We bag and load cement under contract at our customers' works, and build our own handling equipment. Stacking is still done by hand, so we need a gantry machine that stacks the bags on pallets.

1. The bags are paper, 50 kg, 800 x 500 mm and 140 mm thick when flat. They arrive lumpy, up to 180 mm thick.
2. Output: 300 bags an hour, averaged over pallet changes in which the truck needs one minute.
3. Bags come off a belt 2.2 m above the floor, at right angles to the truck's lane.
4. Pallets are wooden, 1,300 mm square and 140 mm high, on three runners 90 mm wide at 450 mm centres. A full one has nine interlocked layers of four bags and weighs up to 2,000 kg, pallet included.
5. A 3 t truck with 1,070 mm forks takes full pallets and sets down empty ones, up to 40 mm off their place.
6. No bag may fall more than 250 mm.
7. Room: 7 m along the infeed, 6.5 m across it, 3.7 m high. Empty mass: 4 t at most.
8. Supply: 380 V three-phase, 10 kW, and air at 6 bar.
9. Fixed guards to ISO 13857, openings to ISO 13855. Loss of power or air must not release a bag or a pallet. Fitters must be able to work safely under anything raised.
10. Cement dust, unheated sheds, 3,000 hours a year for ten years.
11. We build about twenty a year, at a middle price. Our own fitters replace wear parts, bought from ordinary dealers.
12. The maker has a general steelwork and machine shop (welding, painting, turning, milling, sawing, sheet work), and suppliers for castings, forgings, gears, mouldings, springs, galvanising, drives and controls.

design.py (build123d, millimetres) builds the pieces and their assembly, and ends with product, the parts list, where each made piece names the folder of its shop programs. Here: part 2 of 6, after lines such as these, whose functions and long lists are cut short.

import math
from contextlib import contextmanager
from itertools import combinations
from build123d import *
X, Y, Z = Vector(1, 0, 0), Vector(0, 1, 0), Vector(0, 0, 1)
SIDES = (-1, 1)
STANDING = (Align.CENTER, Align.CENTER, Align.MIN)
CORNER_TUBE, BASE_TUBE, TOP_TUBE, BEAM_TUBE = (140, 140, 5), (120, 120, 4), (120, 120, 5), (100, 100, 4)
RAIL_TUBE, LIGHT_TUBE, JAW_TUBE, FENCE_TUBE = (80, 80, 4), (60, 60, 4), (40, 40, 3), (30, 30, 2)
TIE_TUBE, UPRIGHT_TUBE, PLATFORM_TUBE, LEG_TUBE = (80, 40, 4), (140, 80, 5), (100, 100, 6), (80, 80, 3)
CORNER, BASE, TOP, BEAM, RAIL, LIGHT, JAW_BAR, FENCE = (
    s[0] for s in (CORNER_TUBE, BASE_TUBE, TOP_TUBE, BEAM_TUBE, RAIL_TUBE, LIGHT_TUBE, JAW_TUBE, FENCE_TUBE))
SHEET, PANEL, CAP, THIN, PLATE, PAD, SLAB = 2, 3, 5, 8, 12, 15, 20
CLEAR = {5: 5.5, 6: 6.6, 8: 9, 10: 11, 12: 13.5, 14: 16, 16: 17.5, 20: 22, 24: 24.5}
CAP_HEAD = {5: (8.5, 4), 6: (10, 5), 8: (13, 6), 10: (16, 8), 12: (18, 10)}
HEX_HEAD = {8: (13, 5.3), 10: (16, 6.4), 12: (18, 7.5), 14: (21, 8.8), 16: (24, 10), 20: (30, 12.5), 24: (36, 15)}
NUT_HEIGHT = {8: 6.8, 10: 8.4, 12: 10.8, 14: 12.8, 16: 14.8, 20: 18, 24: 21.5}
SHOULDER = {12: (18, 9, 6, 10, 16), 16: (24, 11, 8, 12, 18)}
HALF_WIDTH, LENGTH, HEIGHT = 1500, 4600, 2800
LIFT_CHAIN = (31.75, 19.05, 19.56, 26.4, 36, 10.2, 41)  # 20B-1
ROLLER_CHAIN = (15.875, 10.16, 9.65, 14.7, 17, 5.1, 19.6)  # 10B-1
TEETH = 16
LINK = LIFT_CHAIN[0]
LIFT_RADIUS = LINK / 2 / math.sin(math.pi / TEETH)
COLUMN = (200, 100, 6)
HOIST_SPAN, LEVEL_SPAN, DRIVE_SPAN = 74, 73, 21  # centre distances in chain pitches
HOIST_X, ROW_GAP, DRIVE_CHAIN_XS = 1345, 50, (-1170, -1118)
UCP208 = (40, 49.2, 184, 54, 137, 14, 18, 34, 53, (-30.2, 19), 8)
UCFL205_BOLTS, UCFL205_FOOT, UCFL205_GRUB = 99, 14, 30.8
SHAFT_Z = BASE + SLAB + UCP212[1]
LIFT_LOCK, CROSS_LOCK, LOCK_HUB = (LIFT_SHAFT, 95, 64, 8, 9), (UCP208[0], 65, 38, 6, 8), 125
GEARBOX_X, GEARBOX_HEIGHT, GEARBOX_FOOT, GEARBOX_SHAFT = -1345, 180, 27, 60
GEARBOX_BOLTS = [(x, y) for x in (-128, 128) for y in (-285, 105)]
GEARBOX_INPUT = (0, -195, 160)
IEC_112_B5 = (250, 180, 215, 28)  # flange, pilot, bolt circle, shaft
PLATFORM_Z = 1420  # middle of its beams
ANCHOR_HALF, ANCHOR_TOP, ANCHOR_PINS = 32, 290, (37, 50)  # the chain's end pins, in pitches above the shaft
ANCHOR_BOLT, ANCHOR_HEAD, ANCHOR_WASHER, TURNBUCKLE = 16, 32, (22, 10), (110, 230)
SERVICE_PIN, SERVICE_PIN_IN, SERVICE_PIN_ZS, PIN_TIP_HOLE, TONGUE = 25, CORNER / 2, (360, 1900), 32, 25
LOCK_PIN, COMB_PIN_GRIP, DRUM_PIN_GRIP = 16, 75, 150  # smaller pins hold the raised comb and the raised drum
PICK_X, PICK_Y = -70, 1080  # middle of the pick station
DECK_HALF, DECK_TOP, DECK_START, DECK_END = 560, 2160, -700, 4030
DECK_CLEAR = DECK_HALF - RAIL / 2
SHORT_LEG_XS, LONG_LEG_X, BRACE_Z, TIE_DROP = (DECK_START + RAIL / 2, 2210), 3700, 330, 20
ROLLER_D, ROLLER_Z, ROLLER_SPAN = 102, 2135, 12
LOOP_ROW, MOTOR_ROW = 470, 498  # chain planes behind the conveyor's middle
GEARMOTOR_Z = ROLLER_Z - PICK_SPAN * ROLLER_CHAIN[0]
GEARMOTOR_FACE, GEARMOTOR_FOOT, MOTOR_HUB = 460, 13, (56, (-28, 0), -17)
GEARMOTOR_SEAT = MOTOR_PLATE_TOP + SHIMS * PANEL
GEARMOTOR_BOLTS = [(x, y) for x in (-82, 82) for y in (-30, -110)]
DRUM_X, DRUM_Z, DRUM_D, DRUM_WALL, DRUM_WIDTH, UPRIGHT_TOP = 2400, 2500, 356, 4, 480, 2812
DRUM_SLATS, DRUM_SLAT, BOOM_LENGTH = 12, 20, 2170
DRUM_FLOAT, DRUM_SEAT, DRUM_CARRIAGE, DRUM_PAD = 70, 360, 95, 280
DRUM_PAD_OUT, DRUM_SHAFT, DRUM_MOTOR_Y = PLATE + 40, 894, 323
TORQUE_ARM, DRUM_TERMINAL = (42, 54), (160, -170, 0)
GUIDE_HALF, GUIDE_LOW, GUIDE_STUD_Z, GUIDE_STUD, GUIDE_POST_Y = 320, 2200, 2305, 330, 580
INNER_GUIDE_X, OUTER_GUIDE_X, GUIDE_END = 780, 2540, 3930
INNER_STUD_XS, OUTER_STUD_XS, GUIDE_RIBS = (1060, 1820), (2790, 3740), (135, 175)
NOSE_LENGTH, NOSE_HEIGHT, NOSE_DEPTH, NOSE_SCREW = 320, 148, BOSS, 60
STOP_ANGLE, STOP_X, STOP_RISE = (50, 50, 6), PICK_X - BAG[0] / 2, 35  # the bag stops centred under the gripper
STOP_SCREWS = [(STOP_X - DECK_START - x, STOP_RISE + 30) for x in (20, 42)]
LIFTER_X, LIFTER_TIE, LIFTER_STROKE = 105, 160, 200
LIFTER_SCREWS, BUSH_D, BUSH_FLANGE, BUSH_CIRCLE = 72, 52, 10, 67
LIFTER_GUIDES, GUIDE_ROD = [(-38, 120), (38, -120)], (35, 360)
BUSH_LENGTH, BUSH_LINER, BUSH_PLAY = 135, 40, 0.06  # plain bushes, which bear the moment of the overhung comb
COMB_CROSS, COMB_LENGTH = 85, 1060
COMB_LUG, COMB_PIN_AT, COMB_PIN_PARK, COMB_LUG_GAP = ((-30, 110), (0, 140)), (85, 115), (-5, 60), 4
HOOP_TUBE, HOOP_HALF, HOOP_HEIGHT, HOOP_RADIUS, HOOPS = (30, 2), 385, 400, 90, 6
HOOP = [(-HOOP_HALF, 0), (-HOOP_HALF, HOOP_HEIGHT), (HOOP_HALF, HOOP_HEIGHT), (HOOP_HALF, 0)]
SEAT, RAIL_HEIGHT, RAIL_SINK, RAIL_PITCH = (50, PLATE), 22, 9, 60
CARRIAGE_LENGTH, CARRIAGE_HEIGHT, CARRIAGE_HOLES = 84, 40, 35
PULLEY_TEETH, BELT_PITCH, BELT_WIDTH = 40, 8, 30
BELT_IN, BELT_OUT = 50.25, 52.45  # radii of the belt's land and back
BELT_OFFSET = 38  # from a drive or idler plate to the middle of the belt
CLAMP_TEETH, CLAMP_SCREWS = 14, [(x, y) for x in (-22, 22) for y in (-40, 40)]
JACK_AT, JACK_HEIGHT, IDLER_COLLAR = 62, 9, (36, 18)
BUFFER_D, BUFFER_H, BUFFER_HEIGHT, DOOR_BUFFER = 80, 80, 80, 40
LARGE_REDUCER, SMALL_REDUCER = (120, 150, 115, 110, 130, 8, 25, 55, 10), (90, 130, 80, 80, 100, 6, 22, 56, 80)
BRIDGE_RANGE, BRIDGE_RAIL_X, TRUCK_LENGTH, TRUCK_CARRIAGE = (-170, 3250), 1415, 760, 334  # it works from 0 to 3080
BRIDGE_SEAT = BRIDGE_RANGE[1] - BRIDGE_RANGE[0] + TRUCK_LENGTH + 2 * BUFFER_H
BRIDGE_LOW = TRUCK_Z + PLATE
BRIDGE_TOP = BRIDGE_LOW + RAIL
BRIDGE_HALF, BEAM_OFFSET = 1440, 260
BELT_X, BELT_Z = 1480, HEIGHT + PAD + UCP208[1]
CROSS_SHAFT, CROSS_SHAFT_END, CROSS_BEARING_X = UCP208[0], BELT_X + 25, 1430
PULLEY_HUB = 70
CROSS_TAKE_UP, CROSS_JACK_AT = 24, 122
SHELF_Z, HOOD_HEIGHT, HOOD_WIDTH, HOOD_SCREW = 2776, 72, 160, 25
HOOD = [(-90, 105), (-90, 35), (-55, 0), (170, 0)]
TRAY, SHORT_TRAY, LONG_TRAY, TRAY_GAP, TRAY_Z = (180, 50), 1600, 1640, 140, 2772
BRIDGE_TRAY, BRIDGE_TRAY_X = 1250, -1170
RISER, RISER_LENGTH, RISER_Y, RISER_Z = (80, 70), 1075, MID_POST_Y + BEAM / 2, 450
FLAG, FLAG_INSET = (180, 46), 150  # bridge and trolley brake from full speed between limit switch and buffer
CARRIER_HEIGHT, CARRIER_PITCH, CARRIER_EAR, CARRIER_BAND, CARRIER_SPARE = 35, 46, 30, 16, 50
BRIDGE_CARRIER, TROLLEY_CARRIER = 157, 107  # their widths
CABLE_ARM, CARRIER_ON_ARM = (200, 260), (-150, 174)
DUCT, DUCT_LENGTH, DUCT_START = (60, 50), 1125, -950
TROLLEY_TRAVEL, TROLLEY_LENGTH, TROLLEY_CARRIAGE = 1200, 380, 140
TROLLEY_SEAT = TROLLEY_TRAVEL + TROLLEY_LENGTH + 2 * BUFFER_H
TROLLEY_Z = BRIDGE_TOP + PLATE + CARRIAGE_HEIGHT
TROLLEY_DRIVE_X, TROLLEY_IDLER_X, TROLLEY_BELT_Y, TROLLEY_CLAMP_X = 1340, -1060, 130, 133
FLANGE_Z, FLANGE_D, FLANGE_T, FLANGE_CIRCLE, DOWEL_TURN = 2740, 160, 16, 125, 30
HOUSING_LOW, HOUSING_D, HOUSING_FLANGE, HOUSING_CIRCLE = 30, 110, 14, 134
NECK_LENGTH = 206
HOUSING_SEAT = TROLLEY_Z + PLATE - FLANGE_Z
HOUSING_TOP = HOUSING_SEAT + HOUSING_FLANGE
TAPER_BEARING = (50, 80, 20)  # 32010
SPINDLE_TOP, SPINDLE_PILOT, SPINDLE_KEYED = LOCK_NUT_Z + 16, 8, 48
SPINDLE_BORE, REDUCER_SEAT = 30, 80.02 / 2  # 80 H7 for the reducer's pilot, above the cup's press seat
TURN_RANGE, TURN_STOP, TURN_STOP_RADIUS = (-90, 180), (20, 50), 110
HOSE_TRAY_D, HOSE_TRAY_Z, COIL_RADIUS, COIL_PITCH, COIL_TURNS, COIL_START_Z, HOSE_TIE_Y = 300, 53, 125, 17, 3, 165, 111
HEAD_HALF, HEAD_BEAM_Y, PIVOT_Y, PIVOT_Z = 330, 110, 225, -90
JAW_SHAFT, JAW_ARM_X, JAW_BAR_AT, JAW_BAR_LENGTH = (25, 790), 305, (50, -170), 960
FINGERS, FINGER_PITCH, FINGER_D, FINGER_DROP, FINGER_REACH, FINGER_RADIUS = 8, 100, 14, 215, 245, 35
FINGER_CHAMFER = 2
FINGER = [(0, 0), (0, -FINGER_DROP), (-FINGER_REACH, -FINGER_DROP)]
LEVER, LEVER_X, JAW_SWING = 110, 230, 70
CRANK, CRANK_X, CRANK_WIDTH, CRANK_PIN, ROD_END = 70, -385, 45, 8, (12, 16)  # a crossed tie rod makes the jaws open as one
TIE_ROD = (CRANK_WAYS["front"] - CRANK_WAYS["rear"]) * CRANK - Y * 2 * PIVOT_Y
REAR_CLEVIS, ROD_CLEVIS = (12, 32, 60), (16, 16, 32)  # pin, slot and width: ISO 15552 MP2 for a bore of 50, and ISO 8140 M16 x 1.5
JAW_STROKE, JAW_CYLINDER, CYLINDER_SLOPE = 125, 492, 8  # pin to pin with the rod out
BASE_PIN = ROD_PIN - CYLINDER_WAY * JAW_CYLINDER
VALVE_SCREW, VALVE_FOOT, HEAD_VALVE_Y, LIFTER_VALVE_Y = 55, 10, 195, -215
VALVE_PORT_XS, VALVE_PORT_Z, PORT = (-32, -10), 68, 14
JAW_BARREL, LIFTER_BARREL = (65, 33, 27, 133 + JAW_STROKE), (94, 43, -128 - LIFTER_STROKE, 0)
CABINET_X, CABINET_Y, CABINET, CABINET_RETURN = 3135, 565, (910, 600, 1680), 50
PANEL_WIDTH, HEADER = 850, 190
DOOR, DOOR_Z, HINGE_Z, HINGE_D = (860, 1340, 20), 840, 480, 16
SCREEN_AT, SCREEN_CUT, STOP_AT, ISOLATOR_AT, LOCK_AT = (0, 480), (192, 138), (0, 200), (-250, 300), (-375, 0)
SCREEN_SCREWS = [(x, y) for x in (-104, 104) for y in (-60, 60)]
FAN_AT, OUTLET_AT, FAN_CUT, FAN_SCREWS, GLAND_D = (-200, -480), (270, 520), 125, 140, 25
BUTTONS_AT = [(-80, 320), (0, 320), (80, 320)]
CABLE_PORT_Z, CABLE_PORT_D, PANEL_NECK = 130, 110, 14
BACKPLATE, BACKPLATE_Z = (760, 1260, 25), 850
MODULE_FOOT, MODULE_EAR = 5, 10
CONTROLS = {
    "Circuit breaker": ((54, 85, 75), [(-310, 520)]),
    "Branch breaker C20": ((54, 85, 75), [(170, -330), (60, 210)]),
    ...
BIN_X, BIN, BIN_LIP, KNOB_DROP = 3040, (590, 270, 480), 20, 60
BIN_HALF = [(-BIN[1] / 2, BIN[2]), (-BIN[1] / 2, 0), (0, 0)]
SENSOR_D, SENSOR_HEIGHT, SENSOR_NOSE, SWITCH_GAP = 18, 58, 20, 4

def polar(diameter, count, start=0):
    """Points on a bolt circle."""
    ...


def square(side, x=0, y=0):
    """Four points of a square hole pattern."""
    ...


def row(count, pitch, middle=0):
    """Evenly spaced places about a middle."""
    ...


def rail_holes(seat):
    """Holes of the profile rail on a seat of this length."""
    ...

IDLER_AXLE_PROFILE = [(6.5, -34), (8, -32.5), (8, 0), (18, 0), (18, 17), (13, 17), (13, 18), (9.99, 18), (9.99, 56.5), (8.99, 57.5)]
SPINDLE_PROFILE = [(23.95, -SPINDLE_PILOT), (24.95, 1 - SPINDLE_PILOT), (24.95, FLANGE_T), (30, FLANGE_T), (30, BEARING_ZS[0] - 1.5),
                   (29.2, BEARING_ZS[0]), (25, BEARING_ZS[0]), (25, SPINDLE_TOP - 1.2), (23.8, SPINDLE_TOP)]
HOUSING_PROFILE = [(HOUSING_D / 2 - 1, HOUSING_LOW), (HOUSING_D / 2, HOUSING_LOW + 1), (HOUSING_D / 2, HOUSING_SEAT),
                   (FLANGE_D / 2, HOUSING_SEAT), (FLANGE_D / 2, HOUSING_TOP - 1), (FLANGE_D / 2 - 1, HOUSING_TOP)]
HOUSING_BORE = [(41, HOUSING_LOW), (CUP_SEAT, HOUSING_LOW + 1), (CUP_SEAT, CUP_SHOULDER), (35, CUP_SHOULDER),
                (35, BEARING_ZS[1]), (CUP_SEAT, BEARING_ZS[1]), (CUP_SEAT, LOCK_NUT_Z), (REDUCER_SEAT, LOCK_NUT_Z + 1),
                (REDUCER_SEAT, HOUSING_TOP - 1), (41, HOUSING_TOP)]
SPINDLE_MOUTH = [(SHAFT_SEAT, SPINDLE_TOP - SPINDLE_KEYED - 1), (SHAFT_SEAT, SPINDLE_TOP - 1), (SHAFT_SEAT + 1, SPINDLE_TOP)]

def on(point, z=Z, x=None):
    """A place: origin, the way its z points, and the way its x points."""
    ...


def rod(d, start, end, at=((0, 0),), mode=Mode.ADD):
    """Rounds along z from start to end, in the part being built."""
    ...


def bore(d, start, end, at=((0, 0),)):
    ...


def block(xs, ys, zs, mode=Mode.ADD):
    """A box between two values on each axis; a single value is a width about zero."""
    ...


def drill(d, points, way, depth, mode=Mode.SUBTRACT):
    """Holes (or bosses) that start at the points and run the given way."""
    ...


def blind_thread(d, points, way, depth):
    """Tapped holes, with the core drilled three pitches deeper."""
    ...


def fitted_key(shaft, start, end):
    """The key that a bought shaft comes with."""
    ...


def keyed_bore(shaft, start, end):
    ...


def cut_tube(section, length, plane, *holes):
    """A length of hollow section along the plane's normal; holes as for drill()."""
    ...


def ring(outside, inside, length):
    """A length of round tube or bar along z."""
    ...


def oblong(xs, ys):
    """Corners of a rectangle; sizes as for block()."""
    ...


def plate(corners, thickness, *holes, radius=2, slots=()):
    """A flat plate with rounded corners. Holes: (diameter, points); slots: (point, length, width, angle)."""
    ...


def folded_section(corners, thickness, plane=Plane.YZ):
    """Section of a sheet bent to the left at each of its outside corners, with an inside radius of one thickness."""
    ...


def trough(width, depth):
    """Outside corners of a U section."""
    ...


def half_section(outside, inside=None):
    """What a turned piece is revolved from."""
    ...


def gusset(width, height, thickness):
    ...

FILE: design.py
def make_upright_cap():
    return plate(oblong(*UPRIGHT_TUBE[:2]), CAP, radius=2 * UPRIGHT_TUBE[2])


def make_boom():
    return cut_tube(LIGHT_TUBE, BOOM_LENGTH, Plane.ZX)


def make_boom_plate():
    return plate(oblong(UPRIGHT_TUBE[0], (0, 112)), CAP)


def make_drum_shell():
    return ring(DRUM_D, DRUM_D - 2 * DRUM_WALL, DRUM_WIDTH - 2 * CAP)


def make_drum_disc():
    with BuildPart() as disc:
        rod(DRUM_D - DRUM_WALL, 0, CAP)
        bore(JAW_SHAFT[0] + 0.3, 0, CAP)
        bore(6, 0, CAP, [(40, 0)])  # vents the drum while it is welded shut
    return disc.part


def make_drum_slat():
    return plate(oblong(DRUM_SLAT, DRUM_WIDTH - 4 * CAP), CAP)


def make_drum_shaft():
    return ring(JAW_SHAFT[0], 0, DRUM_SHAFT)


def make_inner_guide():
    """Rises toward the drum and runs on low beside it."""
    length = OUTER_GUIDE_X - INNER_GUIDE_X - 5
    corners = [(0, 0), (length, 0), (length, 70), (1440, 120), (1440, 200), (0, 125)]
    return plate(corners, PANEL, (16.2, [(x - INNER_GUIDE_X, GUIDE_STUD_Z - GUIDE_LOW) for x in INNER_STUD_XS]), radius=5)


def make_outer_guide():
    corners = oblong((0, GUIDE_END - OUTER_GUIDE_X), (0, 195))
    return plate(corners, PANEL, (16.2, [(x - OUTER_GUIDE_X, GUIDE_STUD_Z - GUIDE_LOW) for x in OUTER_STUD_XS]), radius=5)


def guide_rib(height):
    """Stiffens a guide where a stud stands on it."""
    return plate(oblong(40, (2, height)), CAP, (16.2, [(0, GUIDE_STUD_Z - GUIDE_LOW)]))


def make_short_guide_rib():
    return guide_rib(GUIDE_RIBS[0])


def make_guide_rib():
    return guide_rib(GUIDE_RIBS[1])


def make_guide_post():
    height = GUIDE_STUD_Z - DECK_TOP
    return plate(oblong(40, (0, height + 25)), THIN, (CLEAR[16], [(0, height)]))


def make_nose_cover():
    with BuildPart() as cover:
        with BuildSketch():
            SlotOverall(NOSE_LENGTH, NOSE_HEIGHT)
            with GridLocations(2 * NOSE_SCREW, 1, 2, 1):
                Circle(CLEAR[8] / 2, mode=Mode.SUBTRACT)
        extrude(amount=PANEL)
    return cover.part


def make_nose_rim():
    """Half of the cover's rim: a strip rolled to a U."""
    straight = (NOSE_LENGTH - NOSE_HEIGHT) / 2
    with BuildPart() as rim:
        with BuildSketch(Plane.YZ):
            with Locations((0, NOSE_HEIGHT / 2)):
                SlotCenterToCenter(2 * straight, NOSE_HEIGHT)
                SlotCenterToCenter(2 * straight, NOSE_HEIGHT - 2 * SHEET, mode=Mode.SUBTRACT)
            Rectangle(NOSE_LENGTH, 3 * NOSE_HEIGHT, align=(Align.MAX, Align.CENTER), mode=Mode.SUBTRACT)
        extrude(amount=NOSE_DEPTH / 2, both=True)
    return rim.part


def make_end_stop():
    leg, _, wall = STOP_ANGLE
    with BuildPart() as stop:
        with BuildSketch(Plane.ZX):
            Polygon((0, 0), (leg, 0), (leg, wall), (wall, wall), (wall, leg), (0, leg), align=None)
        extrude(amount=GUIDE_POST_Y - THIN, both=True)
    return stop.part


def stop_plate(start, low, hole):
    return plate(oblong((start, STOP_X - DECK_START + 5), (low, STOP_RISE + STOP_ANGLE[0] + 5)), THIN, (hole, STOP_SCREWS), radius=4)


def make_stop_cheek():
    return stop_plate(0, 0, CLEAR[8])


def make_stop_end_plate():
    return stop_plate(STOP_X - DECK_START - STOP_ANGLE[0] - 8, STOP_RISE - 5, 8)


def make_sensor_bracket():
    return plate(oblong(60, (0, SENSOR_HEIGHT + 20)), THIN, (SENSOR_D, [(0, SENSOR_HEIGHT)]))


def make_switch_flag():
    """Passes 4 in front of its limit switch, and covers it all the way on to the buffer."""
    return plate(oblong((0, FLAG[0]), (0, FLAG[1])), THIN)


# ---------------------------------------------------------------- bag lifter

def bush_screws():
    return [(x + u, y + v) for x, y in LIFTER_GUIDES for u, v in polar(BUSH_CIRCLE, 4, 45)]


def make_lifter_base():
    valve = [(s * VALVE_SCREW, LIFTER_VALVE_Y) for s in SIDES]
    return plate(oblong(2 * LIFTER_TIE + 40, (-250, 175)), PLATE, (45.5, [(0, 0)]), (CLEAR[10], square(LIFTER_SCREWS)),
                 (BUSH_D + 0.5, LIFTER_GUIDES), (6, bush_screws()), (5, valve), radius=8)


def make_comb_lock_lug():
    """The wide hole takes the pin that holds the raised comb; the other one parks it."""
    return plate(oblong(*COMB_LUG), THIN, (LOCK_PIN + 4, [COMB_PIN_AT]), (LOCK_PIN + 0.5, [COMB_PIN_PARK]))


def make_comb_plate():
    return plate(oblong(2 * COMB_CROSS + 30, 300), PLATE, (20.5, [(0, 0)]), (CLEAR[10], LIFTER_GUIDES), radius=8)


def make_comb_cross_tube():
    return cut_tube(LIGHT_TUBE, 2 * HOOP_HALF + LIGHT, Plane.ZX)


def make_comb_side_tube():
    x = SHORT_LEG_XS[0] + COMB_PIN_AT[0] - PICK_X + COMB_LENGTH / 2
    return cut_tube(LIGHT_TUBE, COMB_LENGTH, Plane.YZ, (LOCK_PIN + 0.5, [(x, -LIGHT / 2, 0)], Y, LIGHT))


def bent(corners, radius, d, wall=0):
    """Rod or tube bent in the y-z plane; it starts along z."""
    with BuildPart() as piece:
        with BuildLine(Plane.YZ):
            FilletPolyline(*corners, radius=radius)
        with BuildSketch(Plane(origin=(0, *corners[0]))):
            Circle(d / 2)
            if wall:
                Circle(d / 2 - wall, mode=Mode.SUBTRACT)
        sweep()
    return piece.part


def make_comb_hoop():
    return bent(HOOP, HOOP_RADIUS, *HOOP_TUBE)


def make_guide_rod():
    with BuildPart() as guide:
        rod(GUIDE_ROD[0], -GUIDE_ROD[1], 0)
        blind_thread(10, [(0, 0, 0)], -Z, 22)
    return guide.part


# ---------------------------------------------------------------- bridge and trolley

def rail_seat(length):
    with BuildPart() as seat:
        block(length, SEAT[0], (0, SEAT[1]))
        bore(6, 0, SEAT[1], [(x, 0) for x in rail_holes(length)])
    return seat.part


def make_bridge_rail_seat():
    return rail_seat(BRIDGE_SEAT)


def make_trolley_rail_seat():
    return rail_seat(TROLLEY_SEAT)


def make_buffer_lug():
    return plate(oblong(BUFFER_D, (0, BUFFER_HEIGHT + BUFFER_D / 2)), PAD, (12, [(0, BUFFER_HEIGHT)]))


def make_buffer_gusset():
    return gusset(60, BUFFER_HEIGHT + 30, PLATE)


def make_strike_plate():
    return plate(oblong(BUFFER_D - 10, (0, BUFFER_HEIGHT + BUFFER_D / 2 - (BRIDGE_LOW - HEIGHT))), PLATE)


def make_drive_shelf():
    return plate([(-250, 0), (-250, -230), (-170, -315), (40, -315), (40, 0)], PLATE, radius=10)


def reducer_holes(x=0, y=0):
    pilot, circle, screw = LARGE_REDUCER[3:6]
    return (pilot + 0.3, [(x, y)]), (CLEAR[screw], [(x + u, y + v) for u, v in polar(circle, 4, 45)])


def make_drive_upright():
    return plate(oblong(136, (SHELF_Z + PLATE - BELT_Z, 68)), PLATE, *reducer_holes(), radius=10)


def make_idler_upright():
    """About the idler's axis, with two threads in its top edge for the hood."""
    corners = oblong(170, (HEIGHT - BELT_Z, HOOD_HEIGHT))[:3] + [(-50, HOOD_HEIGHT), (-85, HOOD_HEIGHT - 35)]
    with BuildPart() as upright:
        add(plate(corners, PLATE, slots=[((0, 0), 40, 16.5, 0)]))
        blind_thread(6, [(s * HOOD_SCREW, HOOD_HEIGHT, PLATE / 2) for s in SIDES], -Y, 13)
    return upright.part


def make_jack_lug():
    return plate(oblong(30, (0, 22)), PLATE, (8, [(0, JACK_HEIGHT)]))


def make_idler_axle():
    with BuildPart() as axle:
        revolve(half_section(IDLER_AXLE_PROFILE), Axis.Z)
        blind_thread(8, [(0, 0, IDLER_AXLE_PROFILE[-1][1])], -Z, 26)
    return axle.part


def make_pulley_hood():
    """Built on its top, with the front wall rising."""
    with BuildPart() as hood:
        extrude(folded_section(HOOD, SHEET), amount=HOOD_WIDTH / 2, both=True)
        bore(CLEAR[6], 0, SHEET, [(0, s * HOOD_SCREW) for s in SIDES])
    return hood.part


def make_hood_cheek():
    return plate([*HOOD, (HOOD[-1][0], HOOD[0][1])], SHEET, radius=2 * SHEET)


def make_cross_bearing_pad():
    """Stands out past the outrigger; the pillow block slides in its slots."""
    length, width, spacing, bolt = UCP208[2:6]
    slots = [((0, s * spacing / 2), CROSS_TAKE_UP + CLEAR[bolt], CLEAR[bolt], 90) for s in SIDES]
    return plate(oblong((-60, width / 2 + 1), (-210, (length + CROSS_TAKE_UP) / 2 + 5)), PAD, radius=5, slots=slots)


def make_cross_shaft():
    return ring(CROSS_SHAFT, 0, 2 * CROSS_SHAFT_END)


def channel(size, length, holes=()):
    with BuildPart() as piece:
        extrude(folded_section(trough(*size), SHEET), amount=length, dir=X)
        if holes:
            bore(CLEAR[8], 0, SHEET, holes)
    return piece.part


def carrier_holes(moving, tray):
    """Where an energy chain's fixed end is screwed to its tray."""
    return [tuple((tray.inverse() * CARRIER_FEET[moving] * Pos(x, y)).position)[:2] for x, y in carrier_screws(CARRIERS[moving][0])]


def make_short_cable_tray():
    return channel(TRAY, SHORT_TRAY, carrier_holes("bridge", REAR_TRAY_AT))


def make_long_cable_tray():
    return channel(TRAY, LONG_TRAY)


def make_bridge_tray():
    return channel(TRAY, BRIDGE_TRAY, carrier_holes("trolley", BRIDGE_TRAY_AT))


def make_riser_duct():
    return channel(RISER, RISER_LENGTH)


def carrier_screws(width):
    """In an energy chain's end bracket, from the end of its last link."""
    return [(CARRIER_EAR / 2, s * (width / 2 - 8)) for s in SIDES]


def make_cable_arm():
    """Carries the moving end of an energy chain; the cables are tied to it through its slots."""
    (length, reach), (x, y) = CABLE_ARM, CARRIER_ON_ARM
    corners = [(-length / 2, 0), (length / 2, 0), (length / 2, reach), (-length, reach), (-length, 95), (-length / 2, 95)]
    holes = [(x + u, y + v) for width in (BRIDGE_CARRIER, TROLLEY_CARRIER) for u, v in carrier_screws(width)]
    return plate(corners, THIN, (8, holes), radius=8, slots=[((s * 80, y), 140, 10, 90) for s in SIDES])


def make_floor_duct():
    return channel(DUCT, DUCT_LENGTH)


def make_truck_plate():
    screws = [point for s in SIDES for point in square(CARRIAGE_HOLES, 0, s * TRUCK_CARRIAGE)]
    notch = [(-100, 210), (-20, 210), (-20, -210), (-100, -210)]
    return plate(oblong((-100, 40), TRUCK_LENGTH) + notch, PLATE, (CLEAR[6], screws), radius=5)


def make_bridge_beam():
    return cut_tube(RAIL_TUBE, 2 * BRIDGE_HALF, Plane.YZ)


def make_bridge_tie():
    return cut_tube(TIE_TUBE, 2 * BEAM_OFFSET - RAIL, Plane.ZX)


def belt_bracket(reach):
    return plate(oblong((-reach, 32), CLAMP_TEETH * BELT_PITCH), PLATE, (CLEAR[6], CLAMP_SCREWS))


def make_bridge_belt_bracket():
    return belt_bracket(BELT_X - BRIDGE_HALF)


def make_trolley_belt_bracket():
    return belt_bracket(TROLLEY_Z - BRIDGE_TOP + BELT_OFFSET)


def make_trolley_drive_plate():
    return plate(oblong(160, 2 * BEAM_OFFSET + 40), PLATE, *reducer_holes(0, TROLLEY_BELT_Y), radius=5)


def make_trolley_idler_plate():
    return plate(oblong((-45, 85), 2 * BEAM_OFFSET + 40), PLATE, radius=5, slots=[((0, TROLLEY_BELT_Y), 40, 16.5, 0)])


def trolley_carriages():
    return [(i * TROLLEY_CARRIAGE, j * BEAM_OFFSET) for j in SIDES for i in SIDES]


def make_trolley_plate():
    screws = [point for x, y in trolley_carriages() for point in square(CARRIAGE_HOLES, x, y)]
    return plate(oblong(TROLLEY_LENGTH, (-BEAM_OFFSET - 105, BEAM_OFFSET + 50)), PLATE, (HOUSING_D + 0.4, [(0, 0)]), (10, polar(HOUSING_CIRCLE, 4, 45)),
                 (CLEAR[6], screws), radius=8, slots=[((0, -160), 280, 90, 0)])


# ---------------------------------------------------------------- turning unit

def make_trolley_neck():
    return cut_tube(CORNER_TUBE, NECK_LENGTH, Plane.XY)


def make_neck_plate():
    """Steadies the lower end of the spindle housing; its ear stops the head just past both ends of its range."""
    half, ear, edge = CORNER / 2, TURN_STOP_RADIUS + 8, TURN_STOP[0] / 2 + 5
    corners = [(-half, -half), (half, -half), (half, edge), (ear, edge), (ear - 8, 45), (45, ear - 8), (edge, ear), (edge, half), (-half, half)]
    return plate(corners, THIN, (HOUSING_D + 0.4, [(0, 0)]), radius=5)


def make_turn_stop_pin():
    return ring(TURN_STOP[0], 0, TURN_STOP[1])


def make_hose_tray():
    with BuildPart() as tray:
        with BuildSketch():
            Circle(HOSE_TRAY_D / 2)
            RectangleRounded(CORNER + 0.4, CORNER + 0.4, 2 * CORNER_TUBE[2], mode=Mode.SUBTRACT)
        extrude(amount=PANEL)
    return tray.part


def make_hose_tie():
    """One end of the coil is strapped into its slot."""
    return plate(oblong(36, (0, 92)), THIN, radius=3, slots=[((0, 62), 40, 20, 90)])

def make_spindle_housing():
    with BuildPart() as housing:
        revolve(half_section(HOUSING_PROFILE, HOUSING_BORE), Axis.Z)
        bore(CLEAR[10], HOUSING_SEAT, HOUSING_TOP, polar(HOUSING_CIRCLE, 4, 45))
        blind_thread(6, [(x, y, HOUSING_TOP) for x, y in polar(SMALL_REDUCER[4], 4)], -Z, 12)
    return housing.part


def make_spindle():
    with BuildPart() as spindle:
        revolve(half_section(SPINDLE_PROFILE), Axis.Z)
        bore(SPINDLE_BORE, -SPINDLE_PILOT, SPINDLE_TOP - SPINDLE_KEYED)
        keyed_bore(SMALL_REDUCER[6], SPINDLE_TOP - SPINDLE_KEYED, SPINDLE_TOP)
        revolve(half_section(SPINDLE_MOUTH), Axis.Z, mode=Mode.SUBTRACT)
    return spindle.part


def make_tool_flange():
    with BuildPart() as flange:
        rod(FLANGE_D, 0, FLANGE_T)
        bore(50.2, 0, FLANGE_T)
        bore(10, 0, FLANGE_T, polar(FLANGE_CIRCLE, 6))
        bore(9.98, 0, FLANGE_T, polar(FLANGE_CIRCLE, 1, DOWEL_TURN))
    return flange.part


# ---------------------------------------------------------------- gripper

def make_head_plate():
    edge, tab = HEAD_BEAM_Y + 15, [(VALVE_SCREW + 20, y) for y in (HEAD_BEAM_Y + 15, HEAD_VALVE_Y + 25)]
    side = [(180, -edge), (180, edge), *tab]
    return plate(side + [(-x, y) for x, y in side[::-1]], PLATE, (50.2, [(0, 0)]), (CLEAR[10], polar(FLANGE_CIRCLE, 6)),
                 (10.2, polar(FLANGE_CIRCLE, 1, DOWEL_TURN)), (5, [(s * VALVE_SCREW, HEAD_VALVE_Y) for s in SIDES]), radius=10)


def make_head_beam():
    return cut_tube(LIGHT_TUBE, 2 * HEAD_HALF, Plane.YZ)


def make_head_end_plate():
    """Its origin is at the height of the jaw shafts, which go in through the notches."""
    corners = [(-300, -42), (300, -42), (300, 35), (180, 88), (-180, 88), (-300, 35)]
    bolts = [(i * PIVOT_Y + j * UCFL205_BOLTS / 2, 0) for i in SIDES for j in SIDES]
    notches = [((s * PIVOT_Y, -30), 90, 30, 90) for s in SIDES]
    return plate(corners, PAD, (14, bolts), radius=15, slots=[*notches, ((0, 20), 150, 60, 0)])


def make_cylinder_lug():
    """Two side by side fill the rear clevis; the origin is its pin."""
    face, top = -HEAD_BEAM_Y - LIGHT / 2 - BASE_PIN.Y, -PLATE - BASE_PIN.Z
    corners = [(-16, 14), (-24, top - 56), (face, top - 56), (face, top), (4, top + 30), (15, 14)]
    return plate(corners, PAD, (REAR_CLEVIS[0] + 0.05, [(0, 0)]), radius=7)


def make_jaw_shaft():
    """From its crank's end."""
    with BuildPart() as shaft:
        rod(JAW_SHAFT[0], 0, JAW_SHAFT[1])
        drill(CRANK_PIN, [(0, -JAW_SHAFT[0], SLAB / 2)], Y, 2 * JAW_SHAFT[0])
    return shaft.part


def make_jaw_crank():
    half = CRANK_WIDTH / 2
    corners = [(-half, -half), (half, -half), (CRANK + 15, -15), (CRANK + 15, 15), (half, half), (-half, half)]
    with BuildPart() as crank:
        add(plate(corners, SLAB, (JAW_SHAFT[0], [(0, 0)]), (10, [(CRANK, 0)]), radius=10))
        drill(CRANK_PIN, [(0, -half, SLAB / 2)], Y, CRANK_WIDTH)
    return crank.part


def make_jaw_arm():
    out, low = JAW_BAR_AT[0], JAW_BAR_AT[1] + JAW_BAR / 2
    corners = [(-24, 24), (-24, -24), (out - 22, -70), (out - 16, low), (out + 16, low), (out + 22, -40), (24, 24)]
    return plate(corners, THIN, (JAW_SHAFT[0] + 0.3, [(0, 0)]), radius=6)


def make_jaw_lever():
    corners = [(-24, -24), (24, -24), (LEVER + 17, -16), (LEVER + 17, 16), (24, 24), (-24, 24)]
    return plate(corners, PAD, (JAW_SHAFT[0] + 0.3, [(0, 0)]), (ROD_CLEVIS[0] + 0.05, [(LEVER, 0)]), radius=12)


def make_jaw_bar():
    holes = [(x, 0, JAW_BAR / 2) for x in row(FINGERS, FINGER_PITCH, JAW_BAR_LENGTH / 2)]
    return cut_tube(JAW_TUBE, JAW_BAR_LENGTH, Plane.YZ, (FINGER_D + 0.2, holes, -Z, JAW_BAR))


def make_finger():
    with BuildPart() as finger:
        add(bent(FINGER, FINGER_RADIUS, FINGER_D))
        chamfer(finger.faces().filter_by(GeomType.PLANE).edges(), FINGER_CHAMFER)
    return finger.part


# ---------------------------------------------------------------- cabinet and low box

def cabinet_side(port):
    """Built on its outer face, x upward."""
    with BuildPart() as side:
        extrude(folded_section(trough(CABINET[1], CABINET_RETURN), SHEET), amount=CABINET[2] - 2 * SHEET, dir=X)
        bore(port, 0, SHEET, [(CABLE_PORT_Z - SHEET, 0)])
    return side.part


def make_cabinet_left_side():
    return cabinet_side(CABLE_PORT_D)


def make_cabinet_right_side():
    return cabinet_side(GLAND_D + 0.5)


def make_cabinet_lid():
    return plate(oblong(*CABINET[:2]), SHEET, radius=2 * SHEET)


def make_cabinet_back():
    return plate(oblong(PANEL_WIDTH, CABINET[2] - 2 * SHEET), SHEET)


def make_cabinet_header():
    return plate(oblong(CABINET[0] - 2 * CABINET_RETURN, HEADER), SHEET)


def module_screws(name):
    (_, height, _), places = CONTROLS[name]
    return [(x, z + s * (height / 2 + MODULE_EAR)) for x, z in places for s in SIDES]


def make_mounting_plate():
    """Built on its front face."""
    with BuildPart() as back:
        extrude(folded_section(trough(BACKPLATE[0], BACKPLATE[2]), PANEL, Plane.XZ), amount=BACKPLATE[1] / 2, both=True)
        bore(5, 0, PANEL, [point for name in CONTROLS for point in module_screws(name)])
    return back.part


def make_cabinet_door():
    """A pan, built on its outer face."""
    # The welds that close its corners are left off
    width, height, depth = DOOR
    with BuildPart() as door:
        extrude(folded_section(trough(width, depth), SHEET, Plane.XZ), amount=height / 2 - 3 * SHEET, both=True)
        extrude(folded_section(trough(height, depth), SHEET), amount=width / 2 - 3 * SHEET, both=True)
        bore(22.5, 0, SHEET, [*BUTTONS_AT, STOP_AT, ISOLATOR_AT, LOCK_AT])
        with Locations(SCREEN_AT):
            Box(*SCREEN_CUT, 3 * SHEET, mode=Mode.SUBTRACT)
            bore(CLEAR[5], 0, SHEET, SCREEN_SCREWS)
        with Locations(FAN_AT, OUTLET_AT):
            Box(FAN_CUT, FAN_CUT, 3 * SHEET, mode=Mode.SUBTRACT)
            bore(CLEAR[5], 0, SHEET, square(FAN_SCREWS))
    return door.part


def make_box_trough():
    """Half of the open box before the cabinet, a bin for spilt cement."""
    with BuildPart() as body:
        extrude(folded_section(BIN_HALF, SHEET), amount=BIN[0] / 2, both=True)
    return body.part


def make_box_end():
    return plate(oblong(BIN[1], (0, BIN[2])), SHEET, (CLEAR[8], [(0, BIN[2] - KNOB_DROP)]), radius=2 * SHEET)


def make_box_rim():
    with BuildPart() as rim:
        with BuildSketch():
            RectangleRounded(BIN[0] + 2 * BIN_LIP, BIN[1] + 2 * BIN_LIP, 10)
            RectangleRounded(BIN[0] - 2, BIN[1] - 2 * SHEET - 2, 2, mode=Mode.SUBTRACT)
        extrude(amount=PANEL)
    return rim.part


def make_regulator_plate():
    return plate(oblong(2 * VALVE_SCREW + 30, 60), THIN, (5, [(s * VALVE_SCREW, 0) for s in SIDES]))


# ---------------------------------------------------------------- bought: fasteners

def hexagon(flats, start, end, mode=Mode.ADD):
    with BuildSketch(Plane.XY.offset(start)) as outline:
        RegularPolygon(flats / 2, 6, major_radius=False)
    extrude(outline.sketch, amount=end - start, mode=mode)


def make_cap_screw(d, length):
    with BuildPart() as screw:
        rod(d, -length, 0)
        rod(CAP_HEAD[d][0], 0, d)
        hexagon(CAP_HEAD[d][1], d / 2, d, Mode.SUBTRACT)
    return screw.part


def make_bolt(d, length):
    with BuildPart() as bolt:
        rod(d, -length, 0)
        hexagon(HEX_HEAD[d][0], 0, HEX_HEAD[d][1])
    return bolt.part


def make_nut(d, height=None):
    with BuildPart() as nut:
        hexagon(HEX_HEAD[d][0], 0, height or NUT_HEIGHT[d])
        bore(d, 0, 2 * d)
    return nut.part


def make_nylon_nut(d):
    with BuildPart() as nut:
        hexagon(HEX_HEAD[d][0], 0, NUT_HEIGHT[d])
        rod(d + 4, NUT_HEIGHT[d], NUT_HEIGHT[d] + 0.3 * d)
        bore(d, 0, 2 * d)
    return nut.part


def make_set_screw(d, length):
    with BuildPart() as screw:
        rod(d, -length, 0)
        hexagon(d / 2, -length / 2, 0, Mode.SUBTRACT)
    return screw.part


def make_threaded_rod():
    with BuildPart() as stud:
        rod(16, -GUIDE_STUD, 0)
    return stud.part


def make_weld_stud():
    with BuildPart() as stud:
        rod(9, 0, 1)
        rod(7.2, 1, 2)
        rod(8, 2, 16)
        chamfer(stud.edges().sort_by(Axis.Z)[-1], 0.75)
    return stud.part


def make_shoulder_screw(d, length):
    head, height, key, screw_thread, thread_length = SHOULDER[d]
    with BuildPart() as screw:
        rod(head, 0, height)
        rod(d - 0.02, -length, 0)
        rod(screw_thread, -length - thread_length, -length)
        hexagon(key, height / 2, height, Mode.SUBTRACT)
    return screw.part


def make_locking_assembly(size):
    """About its middle; the screws on its +z face draw its cones together between shaft and hub."""
    shaft, outside, length, screw, count = size
    with BuildPart() as lock:
        rod(outside, -length / 2, length / 2)
        bore(shaft, -length / 2, length / 2)
        chamfer(lock.edges().filter_by(GeomType.CIRCLE), 1)
        heads = polar((shaft + outside) / 2, count)
        rod(CAP_HEAD[screw][0], length / 2, length / 2 + screw, heads)
        bore(CAP_HEAD[screw][1], (length + screw) / 2, length, heads)
    return lock.part


def make_buffer(d, height, stud):
    with BuildPart() as buffer:
        rod(d, 0, height)
        fillet(buffer.edges().sort_by(Axis.Z)[-1], 4)
        rod(stud, -stud - 1, 0)
    return buffer.part


def make_knob():
    with BuildPart() as knob:
        rod(70, 20, 45)
        fillet(knob.edges().filter_by(GeomType.CIRCLE), 8)
        rod(26, 0, 20)
        bore(8, 0, 28)
    return knob.part


def make_service_pin(d=SERVICE_PIN, grip=COLUMN[0]):
    """Two balls behind the far wall lock it until its button is pressed."""
    with BuildPart() as pin:
        rod(d, -grip - 16, 0)
        chamfer(pin.edges().sort_by(Axis.Z)[0], 2)
        rod(d + 12, 0, 25)
        rod(12, 25, 30)
        drill(5, [(-d / 2 - 0.7, 0, -grip - 2.7)], X, d + 1.4, Mode.ADD)
    return pin.part


def make_tie_rod():
    """Two rod ends on a tube with right and left threads, along x from the first eye."""
    (pin, width), length = ROD_END, TIE_ROD.length
    eyes = [(0, 0), (length, 0)]
    with BuildPart() as link:
        drill(12, [(0, 0, width / 2)], X, length, Mode.ADD)
        drill(width - 1, [(40, 0, width / 2)], X, length - 80, Mode.ADD)
        rod(32, 2, width - 2, eyes)
        rod(17, 0.05, width - 0.05, eyes)
        bore(pin + 0.02, 0, width, eyes)
    return link.part


# ---------------------------------------------------------------- bought: bearings and guides

def make_pillow_block(unit):
    """About its shaft, which lies along z; the foot is toward -x."""
    _, height, length, width, spacing, bolt, foot, hub, inner, _, _ = unit
    with BuildPart() as housing:
        block((-height, foot - height), length, width)
        fillet(housing.edges().filter_by(Axis.X), 0.3 * width)
        rod(2 * height - 2, -hub / 2, hub / 2)
        block((-height, 0), 2 * height - 8, hub)
        bore(inner + 0.1, -width, width)
        for s in SIDES:
            bore(1.4 * inner, s * hub * 0.3, s * width)
        drill(CLEAR[bolt], [(-height, s * spacing / 2, 0) for s in SIDES], X, foot)
    return housing.part


def grub_z(unit):
    return unit[9][0] + 0.8 * unit[10]


def make_insert_ring(shaft, outside, ends, grub, z):
    with BuildPart() as insert:
        rod(outside, *ends)
        bore(shaft, *ends)
        drill(grub, [(0, 0, z)], X, outside)
    return insert.part


def make_pillow_ring(unit):
    return make_insert_ring(unit[0], unit[8], unit[9], unit[10], grub_z(unit))


def make_flange_bearing():
    with BuildPart() as housing:
        with BuildSketch() as flange:
            Polygon((-65, -10), (0, -37), (65, -10), (65, 10), (0, 37), (-65, 10), align=None)
            fillet(flange.vertices(), 12)
        extrude(amount=UCFL205_FOOT)
        rod(64, 0, 27)
        bore(33.8, 0, 27)
        bore(48, 24, 27)
        bore(CLEAR[14], 0, UCFL205_FOOT, [(s * UCFL205_BOLTS / 2, 0) for s in SIDES])
    return housing.part


def rail_section(play=0):
    half, waist, top = 11.5 + play, 8.3 + play, RAIL_HEIGHT + play
    side = [(half, -play), (half, 10), (waist, 13), (waist, 15), (half, 17.5), (half, top)]
    with BuildSketch(Plane.YZ) as section:
        Polygon(*side, *[(-y, z) for y, z in side[::-1]], align=None)
    return section.sketch


def make_profile_rail(seat):
    with BuildPart() as rail:
        extrude(rail_section(), amount=seat / 2 - 5, both=True)
        with Locations(*[(x, 0, RAIL_HEIGHT) for x in rail_holes(seat)]):
            CounterBoreHole(3.5, 5.5, RAIL_SINK)
    return rail.part


def make_carriage():
    with BuildPart() as carriage:
        block(58, 48, (5.5, CARRIAGE_HEIGHT))
        block(CARRIAGE_LENGTH, 46, (5.5, CARRIAGE_HEIGHT - 2))
        extrude(rail_section(0.1), amount=50, both=True, mode=Mode.SUBTRACT)
        bore(6, CARRIAGE_HEIGHT - 10, CARRIAGE_HEIGHT, square(CARRIAGE_HOLES))
    return carriage.part


def make_guide_bush():
    """A bronze liner in each end, with a grease room between them."""
    end = BUSH_FLANGE - BUSH_LENGTH
    with BuildPart() as bush:
        rod(BUSH_D, end, 0)
        rod(82, 0, BUSH_FLANGE)
        bore(GUIDE_ROD[0] + BUSH_PLAY, end, BUSH_FLANGE)
        bore(GUIDE_ROD[0] + 9, end + BUSH_LINER, BUSH_FLANGE - BUSH_LINER)
        chamfer(bush.edges().filter_by(GeomType.CIRCLE).group_by(SortBy.RADIUS)[0], 1)
        bore(CLEAR[6], 0, BUSH_FLANGE, polar(BUSH_CIRCLE, 4, 45))
    return bush.part


def make_bearing_cone():
    """Inner ring with its rollers; its wide end is on z = 0."""
    inside, _, width = TAPER_BEARING
    with BuildPart() as cone:
        revolve(half_section([(33, 0), (37.4, 4.5), (33.4, width - 1), (29, width - 1)], [(inside / 2, 0), (inside / 2, width - 1)]), Axis.Z)
    return cone.part


def make_bearing_cup():
    _, outside, width = TAPER_BEARING
    with BuildPart() as cup:
        revolve(half_section([(outside / 2, 4.5), (outside / 2, width)], [(37.45, 4.5), (33.45, width - 1), (33.45, width)]), Axis.Z)
    return cup.part


def make_lock_nut():
    with BuildPart() as nut:
        rod(70, 2, 11)
        rod(61, 0, 2)
        bore(TAPER_BEARING[0], 0, 11)
        with PolarLocations(35, 4):
            Box(5, 6, 30, mode=Mode.SUBTRACT)
    return nut.part


def make_shaft_seal():
    with BuildPart() as seal:
        revolve(half_section([(40, 0), (40, 8), (38, 8), (38, 2), (33, 2), (33, 7), (30, 7)], [(31, 0), (30, 4)]), Axis.Z)
    return seal.part


# ---------------------------------------------------------------- bought: chains, belts and their wheels

def pitch_radius(chain):
    return chain[0] / 2 / math.sin(math.pi / TEETH)


def toothed_disc(chain, z=0):
    """One row of sprocket teeth, with a gap on +x."""
    pitch, roller, inner = chain[:3]
    seat, flank = roller / 2 + 0.08, math.radians(28)
    root = (-seat * math.sin(flank), seat * math.cos(flank))
    tip = (root[0] + 0.45 * pitch, root[1] + 0.45 * pitch * math.tan(flank))
    with BuildSketch(Plane.XY.offset(z)) as disc:
        Circle(pitch_radius(chain) + 0.22 * pitch)
        with PolarLocations(pitch_radius(chain), TEETH):
            Circle(seat, mode=Mode.SUBTRACT)
            Polygon((root[0], -root[1]), (tip[0], -tip[1]), tip, root, align=None, mode=Mode.SUBTRACT)
    extrude(disc.sketch, amount=0.46 * inner, both=True)


def make_sprocket(chain, shaft, hub, grub, rows=(0,)):
    d, ends, grub_at = hub
    with BuildPart() as sprocket:
        rod(d, *ends)
        for z in rows:
            toothed_disc(chain, z)
        keyed_bore(shaft, ends[0], ends[1] + chain[2])
        drill(grub, [(0, 0, grub_at)], Y, d)
    return sprocket.part


def make_locked_sprocket(rows):
    """About its middle, bored for a locking assembly."""
    half = max(LIFT_LOCK[2] / 2, rows[-1] + LIFT_CHAIN[2] / 2)
    with BuildPart() as sprocket:
        rod(LOCK_HUB, -half, half)
        for z in rows:
            toothed_disc(LIFT_CHAIN, z)
        bore(LIFT_LOCK[1], -half, half)
    return sprocket.part


def make_idler_sprocket():
    with BuildPart() as wheel:
        toothed_disc(LIFT_CHAIN)
        toothed_disc(LIFT_CHAIN, ROW_GAP)
        rod(105, -13, ROW_GAP + 13)
        bore(62.1, -13, ROW_GAP + 13)
    return wheel.part


def make_chain(chain, span, turn=0):
    """A loop round sprockets at x = 0 and span pitches, whose teeth stand turned back by turn."""
    pitch, roller, inner, height, outer, pin, pins = chain
    radius, half, step = pitch_radius(chain), span + TEETH / 2, 2 * math.pi / TEETH
    links = {roller: [], pin: []}
    for link in range(round(2 * half)):
        lap, run = divmod(link + math.radians(turn) / step % 1, half)
        d = roller if 1 < run < span - 1 else pin
        wrap, way, seat = max(run - span, 0) * step, 1 - 2 * (lap % 2), radius if 0 < run < span else radius - (roller - pin) / 2
        x, y = (min(run, span) - span / 2) * pitch + seat * math.sin(wrap), seat * math.cos(wrap)
        links[d].append((span * pitch / 2 + way * x, way * y))
    with BuildPart() as loop:
        with BuildSketch(Plane.XY.offset(inner / 2), Plane.XY.offset(-outer / 2)):
            with Locations((span * pitch / 2, 0)):
                SlotCenterToCenter(span * pitch, 2 * radius + height)
                SlotCenterToCenter(span * pitch, 2 * radius - height, mode=Mode.SUBTRACT)
        extrude(amount=(outer - inner) / 2)
        for d, points in links.items():
            rod(d, -pins / 2, pins / 2, points)
    return loop.part


def make_chain_closure():
    """Anchor bolts, turnbuckle and nuts, along z from the chain's lower end pin."""
    (_, _, inner, height, outer, pin, _), flats, nut = LIFT_CHAIN, HEX_HEAD[ANCHOR_BOLT][0], NUT_HEIGHT[ANCHOR_BOLT]
    length, lug = (ANCHOR_PINS[1] - ANCHOR_PINS[0]) * LINK, PLATFORM_Z + ANCHOR_TOP - SHAFT_Z - ANCHOR_PINS[0] * LINK
    with BuildPart() as closure:
        rod(ANCHOR_BOLT, 0, length)
        for z, s in ((0, 1), (length, -1)):
            block(height - 2, inner - 0.4, (z - s * height / 2, z + s * ANCHOR_HEAD))
            block(height, outer, (z + s * ANCHOR_HEAD / 2, z + s * ANCHOR_HEAD))
            drill(pin, [(0, -outer / 2, z)], Y, outer, Mode.ADD)
        hexagon(flats, *TURNBUCKLE)
        rod(ANCHOR_WASHER[0], lug - ANCHOR_WASHER[1], lug)
        for z in (TURNBUCKLE[1], lug - ANCHOR_WASHER[1] - nut, lug + SLAB):
            hexagon(flats, z, z + nut)
    return closure.part


def make_hoist_chain():
    (low, high), end = (pin * LINK for pin in ANCHOR_PINS), LIFT_CHAIN[3] / 2
    with BuildPart() as chain:
        add(make_chain(LIFT_CHAIN, HOIST_SPAN))
        block((low + end, high - end), (-2 * LIFT_RADIUS, 0), 2 * LINK, Mode.SUBTRACT)
        block((low - end, high + end), (-2 * LIFT_RADIUS, 0), LIFT_CHAIN[2], Mode.SUBTRACT)
        add(on((low, -LIFT_RADIUS, 0), X, Y) * make_chain_closure())
    return chain.part


def pulley_rim():
    """Forty 8M teeth between two flanges."""
    with BuildSketch() as teeth:
        Circle(BELT_IN)
        with PolarLocations(BELT_IN - 0.9, PULLEY_TEETH):
            Circle(2.6, mode=Mode.SUBTRACT)
    extrude(teeth.sketch, amount=17, both=True)
    for s in SIDES:
        rod(108, s * 17, s * 19)


def make_pulley(shaft):
    with BuildPart() as pulley:
        pulley_rim()
        rod(PULLEY_HUB, -35, -19)
        keyed_bore(shaft, -35, 19)
        drill(6, [(0, 0, -27)], Y, PULLEY_HUB / 2)
    return pulley.part


def make_plain_pulley(hole):
    with BuildPart() as pulley:
        pulley_rim()
        bore(hole, -19, 19)
    return pulley.part


def make_belt(span):
    with BuildPart() as belt:
        with BuildSketch():
            with Locations((span / 2, 0)):
                SlotCenterToCenter(span, 2 * BELT_OUT)
                SlotCenterToCenter(span, 2 * BELT_IN, mode=Mode.SUBTRACT)
        extrude(amount=BELT_WIDTH / 2, both=True)
    return belt.part


def make_belt_clamp():
    with BuildPart() as clamp:
        block(60, CLAMP_TEETH * BELT_PITCH, (-15, 0))
        drill(5.2, [(-16, y, -0.9) for y in row(CLAMP_TEETH, BELT_PITCH)], X, 32)
        bore(6, -15, 0, CLAMP_SCREWS)
    return clamp.part


def carrier_run(travel):
    """Along x from an energy chain's moving end: its fixed end, at mid travel, and the middle of its bend."""
    fixed = sum(travel) / 2
    return fixed, fixed / 2 - (travel[1] - travel[0]) / 4 - CARRIER_SPARE


def make_carrier_end(width):
    """An energy chain's end bracket with its first link; the chain runs on toward -x."""
    with BuildPart() as end:
        block((-CARRIER_PITCH, 0), width, (0, CARRIER_HEIGHT))
        fillet(end.edges().filter_by(Axis.Y).group_by(Axis.X)[0], 12)
        block((-CARRIER_PITCH, 0), width - 2 * CARRIER_BAND, (CAP, CARRIER_HEIGHT - CAP), Mode.SUBTRACT)
        block((-CARRIER_PITCH, -CARRIER_PITCH / 2), width - 2 * CARRIER_BAND, (0, CARRIER_HEIGHT), Mode.SUBTRACT)
        block((0, CARRIER_EAR), width, (0, CAP))
        bore(CLEAR[8], 0, CAP, carrier_screws(width))
    return end.part


def make_roller():
    """Along z, with its double sprocket toward +z."""
    with BuildPart() as roller:
        rod(ROLLER_D, 5 - DECK_CLEAR, LOOP_ROW - 20)
        bore(ROLLER_D - 5, 20 - DECK_CLEAR, LOOP_ROW - 35)
        rod(56, LOOP_ROW - 20, MOTOR_ROW + 12)
        toothed_disc(ROLLER_CHAIN, LOOP_ROW)
        toothed_disc(ROLLER_CHAIN, MOTOR_ROW)
        bore(20.1, -DECK_CLEAR, DECK_CLEAR)
    return roller.part


def make_roller_axle():
    with BuildPart() as axle:
        rod(20, -DECK_CLEAR, DECK_CLEAR)
        for s in SIDES:
            bore(12, s * DECK_CLEAR, s * (DECK_CLEAR - 25))
    return axle.part


# ---------------------------------------------------------------- bought: motors, reducers and cylinders

def make_servo(size):
    """Flange face on z = 0, shaft toward +z, power and encoder plugs toward -x."""
    side, length, pilot, circle, screw, shaft, _ = size
    flange, screws = 1.5 * screw, polar(circle, 4, 45)
    with BuildPart() as case:
        block(side, side, (-length, 0))
        chamfer(case.edges().filter_by(Axis.Z) + case.edges().group_by(Axis.Z)[0], side / 25)
        with Locations(*[(x, y, -length) for x, y in square(side)]):
            notch = side - 2 * screws[0][0] + 2 * screw
            Box(notch, notch, length - flange, align=STANDING, mode=Mode.SUBTRACT)
        for z in (-0.16 * length, -0.76 * length):
            block(2 * side, 2 * side, (z - 1, z + 1), Mode.SUBTRACT)
            rod(0.9 * side, z - 1, z + 1)
        rod(pilot - 0.04, 0, 3)
        drill(0.28 * side, [(-0.4 * side, 0, -0.88 * length), (-0.4 * side, 0, -0.55 * length)], -X, 0.6 * side, Mode.ADD)
        bore(CLEAR[screw], -flange, 0, screws)
        bore(shaft + 0.1, -0.9 * length, 3)
        bore(0.55 * side + 1, -0.72 * length, -0.18 * length)
    return case.part


def make_servo_rotor(size):
    side, length, _, _, _, shaft, out = size
    with BuildPart() as rotor:
        rod(shaft, 1 - 0.9 * length, out)
        rod(0.55 * side, 1 - 0.72 * length, -1 - 0.18 * length)
        fitted_key(shaft, 10, out - 2)
    return rotor.part


def make_reducer(size, servo, tapped):
    """Output face on z = 0; the servo goes on the far end. A flange with plain holes is turned, so that a driver passes the servo's."""
    side, length, body, pilot, circle, screw, shaft, _, _ = size
    with BuildPart() as case:
        Box(side, side, 2 * screw, rotation=(0, 0, 0 if tapped else 45), align=(Align.CENTER, Align.CENTER, Align.MAX))
        block(servo[0], servo[0], (-length, 0.25 * length - length))
        chamfer(case.edges().filter_by(Axis.Z), side / 25)
        rod(body, 5 - length, -1)
        rod(pilot - 0.04, 0, 4)
        bore(screw if tapped else CLEAR[screw], -2 * screw, 0, polar(circle, 4, 45 if tapped else 0))
        bore(servo[4], -length, 2.5 * servo[4] - length, polar(servo[3], 4, 45))
        bore(servo[2], -length, 4 - length)
        bore(2 * servo[5] + 0.1, -length, -0.5 * length)
        bore(0.75 * body + 1, -0.5 * length - 5.2, 0.1 - 0.2 * length)
        bore(shaft + 0.1, -0.2 * length, 4)
    return case.part


def make_reducer_input(size, servo):
    length = size[1]
    with BuildPart() as sun:
        rod(2 * servo[5], 6 - length, -0.5 * length - 1)
        rod(0.7 * size[2], -0.5 * length - 5.1, -0.5 * length - 0.1)
        keyed_bore(servo[5], -length, servo[6] + 2 - length)
    return sun.part


def make_reducer_output(size):
    _, length, body, _, _, _, shaft, out, _ = size
    with BuildPart() as carrier:
        rod(0.75 * body, -0.5 * length, -0.2 * length)
        rod(shaft, -0.3 * length, out)
        fitted_key(shaft, 18, out - 2)
    return carrier.part


def make_lift_gearbox():
    """About its output shaft, which lies along x."""
    flange, pilot, circle, _ = IEC_112_B5
    _, y, top = GEARBOX_INPUT
    with BuildPart() as case:
        with BuildSketch(Plane.YZ) as side:
            Polygon((-310, -GEARBOX_HEIGHT), (135, -GEARBOX_HEIGHT), (135, 125), (-310, 125), align=None)
            fillet(side.vertices().group_by(Axis.Y)[-1], 70)
        extrude(amount=100, both=True)
        fillet(case.edges().filter_by(Axis.X, reverse=True).filter_by_position(Axis.Z, 1 - GEARBOX_HEIGHT, top), 12)
        block(300, (-315, 140), (-GEARBOX_HEIGHT, GEARBOX_FOOT - GEARBOX_HEIGHT))
        drill(160, [(-122, 0, 0)], X, 244, Mode.ADD)
        drill(90, [(-110, y, -50)], X, 220, Mode.ADD)
        rod(170, 90, top - 22, [(0, y)])
        rod(flange, top - 22, top, [(0, y)])
        rod(22, 120, 140, [(0, 20)])
        bore(CLEAR[16], -GEARBOX_HEIGHT, GEARBOX_FOOT - GEARBOX_HEIGHT, GEARBOX_BOLTS)
        bore(12, top - 22, top, [(u, y + v) for u, v in polar(circle, 4, 45)])
        bore(pilot, top - 5, top, [(0, y)])
        bore(50.1, 0, top, [(0, y)])
        bore(80.1, top - 40.1, top - 19.9, [(0, y)])
        block(176, (-285, -100), (-112, 30), Mode.SUBTRACT)
        drill(220, [(-60, 0, 0)], X, 120)
        drill(GEARBOX_SHAFT + 0.1, [(-110, 0, 0)], X, 240)
    return case.part


def make_gearbox_input():
    """From the motor's flange face, z downward."""
    with BuildPart() as shaft:
        rod(50, 7, 150)
        rod(80, 20, 40)
        rod(173.8, 145, 175)
        keyed_bore(IEC_112_B5[3], 0, 63)
    return shaft.part


def make_gearbox_output():
    with BuildPart() as shaft:
        rod(GEARBOX_SHAFT, -108, 240)
        rod(216, -25, 25)
        fitted_key(GEARBOX_SHAFT, 128, 238)
    return shaft.part


def finned_frame(d, start, end):
    """Cooling fins round a motor's frame, in four banks."""
    rod(0.82 * d, start, end)
    with Locations(*[Rot(0, 0, bank + turn) * Pos(0.44 * d, 0, start) for bank in range(0, 360, 90) for turn in row(5, 14)]):
        Box(0.12 * d, 4, end - start, align=STANDING)


def make_lift_motor():
    """Flange face on z = 0; brake and encoder lie under the fan cowl."""
    flange, pilot, circle, shaft = IEC_112_B5
    with BuildPart() as case:
        rod(220, -450, -270)
        fillet(case.edges().sort_by(Axis.Z)[0], 25)
        finned_frame(220, -270, -60)
        rod(170, -60, -13)
        rod(flange, -13, 0)
        rod(pilot - 0.04, 0, 4)
        block((80, 164), 112, (-230, -118))
        bore(14, -450, -446, polar(130, 14) + polar(80, 8))
        bore(CLEAR[12], -13, 0, polar(circle, 4, 45))
        bore(shaft + 0.1, -400, 4)
        bore(111, -235, -75)
    return case.part


def make_lift_rotor():
    shaft = IEC_112_B5[3]
    with BuildPart() as rotor:
        rod(shaft, -398, 60)
        rod(110, -234, -76)
        fitted_key(shaft, 10, 56)
    return rotor.part


def make_gearmotor():
    """Output face on z = 0, feet toward +y."""
    height = GEARMOTOR_Z - GEARMOTOR_SEAT
    with BuildPart() as case:
        rod(156, -440, -340)
        fillet(case.edges().sort_by(Axis.Z)[0], 20)
        finned_frame(156, -340, -170)
        rod(160, -170, -140)
        rod(136, -140, -12)
        rod(80, -12, 0)
        block(100, (0, height), (-128, -14))
        block(192, (height - GEARMOTOR_FOOT, height), (-128, -14))
        block((60, 118), 80, (-300, -215))
        bore(22, -440, -434, polar(66, 7))
        drill(CLEAR[10], [(x, height, z) for x, z in GEARMOTOR_BOLTS], -Y, GEARMOTOR_FOOT)
        bore(22.1, -100, 0)
    return case.part


def make_gearmotor_shaft():
    with BuildPart() as shaft:
        rod(22, -99, 44)
        fitted_key(22, 14, 42)
    return shaft.part


def make_drum_gearmotor():
    """About its hollow shaft, x upward: the worm lies on top, the motor toward -y, and the torque arm hangs down."""
    top, y, _ = DRUM_TERMINAL
    with BuildPart() as case:
        block((-60, 84), 120, 80)
        fillet(case.edges().filter_by(Axis.Z), 10)
        for d, start, length in ((80, 60, 20), (120, 80, 12), (130, 92, 150), (140, 242, 60)):
            drill(d, [(50, -start, 0)], -Y, length, Mode.ADD)
        block((100, top), (y - 40, y + 40), 80)
        rod(90, 40, TORQUE_ARM[1])
        block((-DRUM_CARRIAGE - 18, 0), 36, TORQUE_ARM)
        bore(CLEAR[12], *TORQUE_ARM, [(-DRUM_CARRIAGE, 0)])
        bore(40.1, -40, TORQUE_ARM[1])
        bore(81, -12.1, 12.1)
    return case.part


def make_drum_gearmotor_shaft():
    """The shrink disc on its end clamps it to the drum's shaft."""
    with BuildPart() as hollow:
        rod(40, -44, 46)
        rod(80, -12, 12)
        rod(60, -66, -44)
        rod(8, -70, -66, polar(44, 7))
        bore(JAW_SHAFT[0], -66, 46)
    return hollow.part

def cylinder_body(side, cap, start, end):
    """ISO 15552: square end caps and a profile barrel, with a port fitting on each cap toward -y."""
    with BuildSketch(Plane.XY.offset(start), Plane.XY.offset(end - cap)) as caps:
        RectangleRounded(side, side, 6)
    extrude(caps.sketch, amount=cap)
    with BuildSketch(Plane.XY.offset(start + cap)) as barrel:
        RectangleRounded(side - 4, side - 4, side / 5)
    extrude(barrel.sketch, amount=end - start - 2 * cap)
    drill(16, [(0, -side / 2, z) for z in (start + cap / 2, end - cap / 2)], -Y, PORT, Mode.ADD)


def fork(clevis, z, start, end, depth):
    """A clevis with its pin along y."""
    pin, slot, width = clevis
    block(2 * pin, width, (start, end))
    block(2 * pin, slot, (z - depth, z + depth), Mode.SUBTRACT)
    drill(pin, [(0, -width / 2, z)], Y, width)


def make_jaw_cylinder():
    """From its rear pin."""
    side, _, rear, front = JAW_BARREL
    with BuildPart() as barrel:
        fork(REAR_CLEVIS, 0, -13, rear, 16)
        block(side - 4, side - 4, (16, rear))
        cylinder_body(*JAW_BARREL)
        rod(40, front, front + 27)
        bore(20.1, 60, front + 27)
        bore(50, 60, 80 + JAW_STROKE)
    return barrel.part


def make_jaw_piston():
    with BuildPart() as piston:
        rod(49.9, 60 + JAW_STROKE, 80 + JAW_STROKE)
        rod(20, 80 + JAW_STROKE, JAW_CYLINDER - 72)
        hexagon(24, JAW_CYLINDER - 72, JAW_CYLINDER - 64)
        fork(ROD_CLEVIS, JAW_CYLINDER, JAW_CYLINDER - 64, JAW_CYLINDER + 19, 32)
    return piston.part
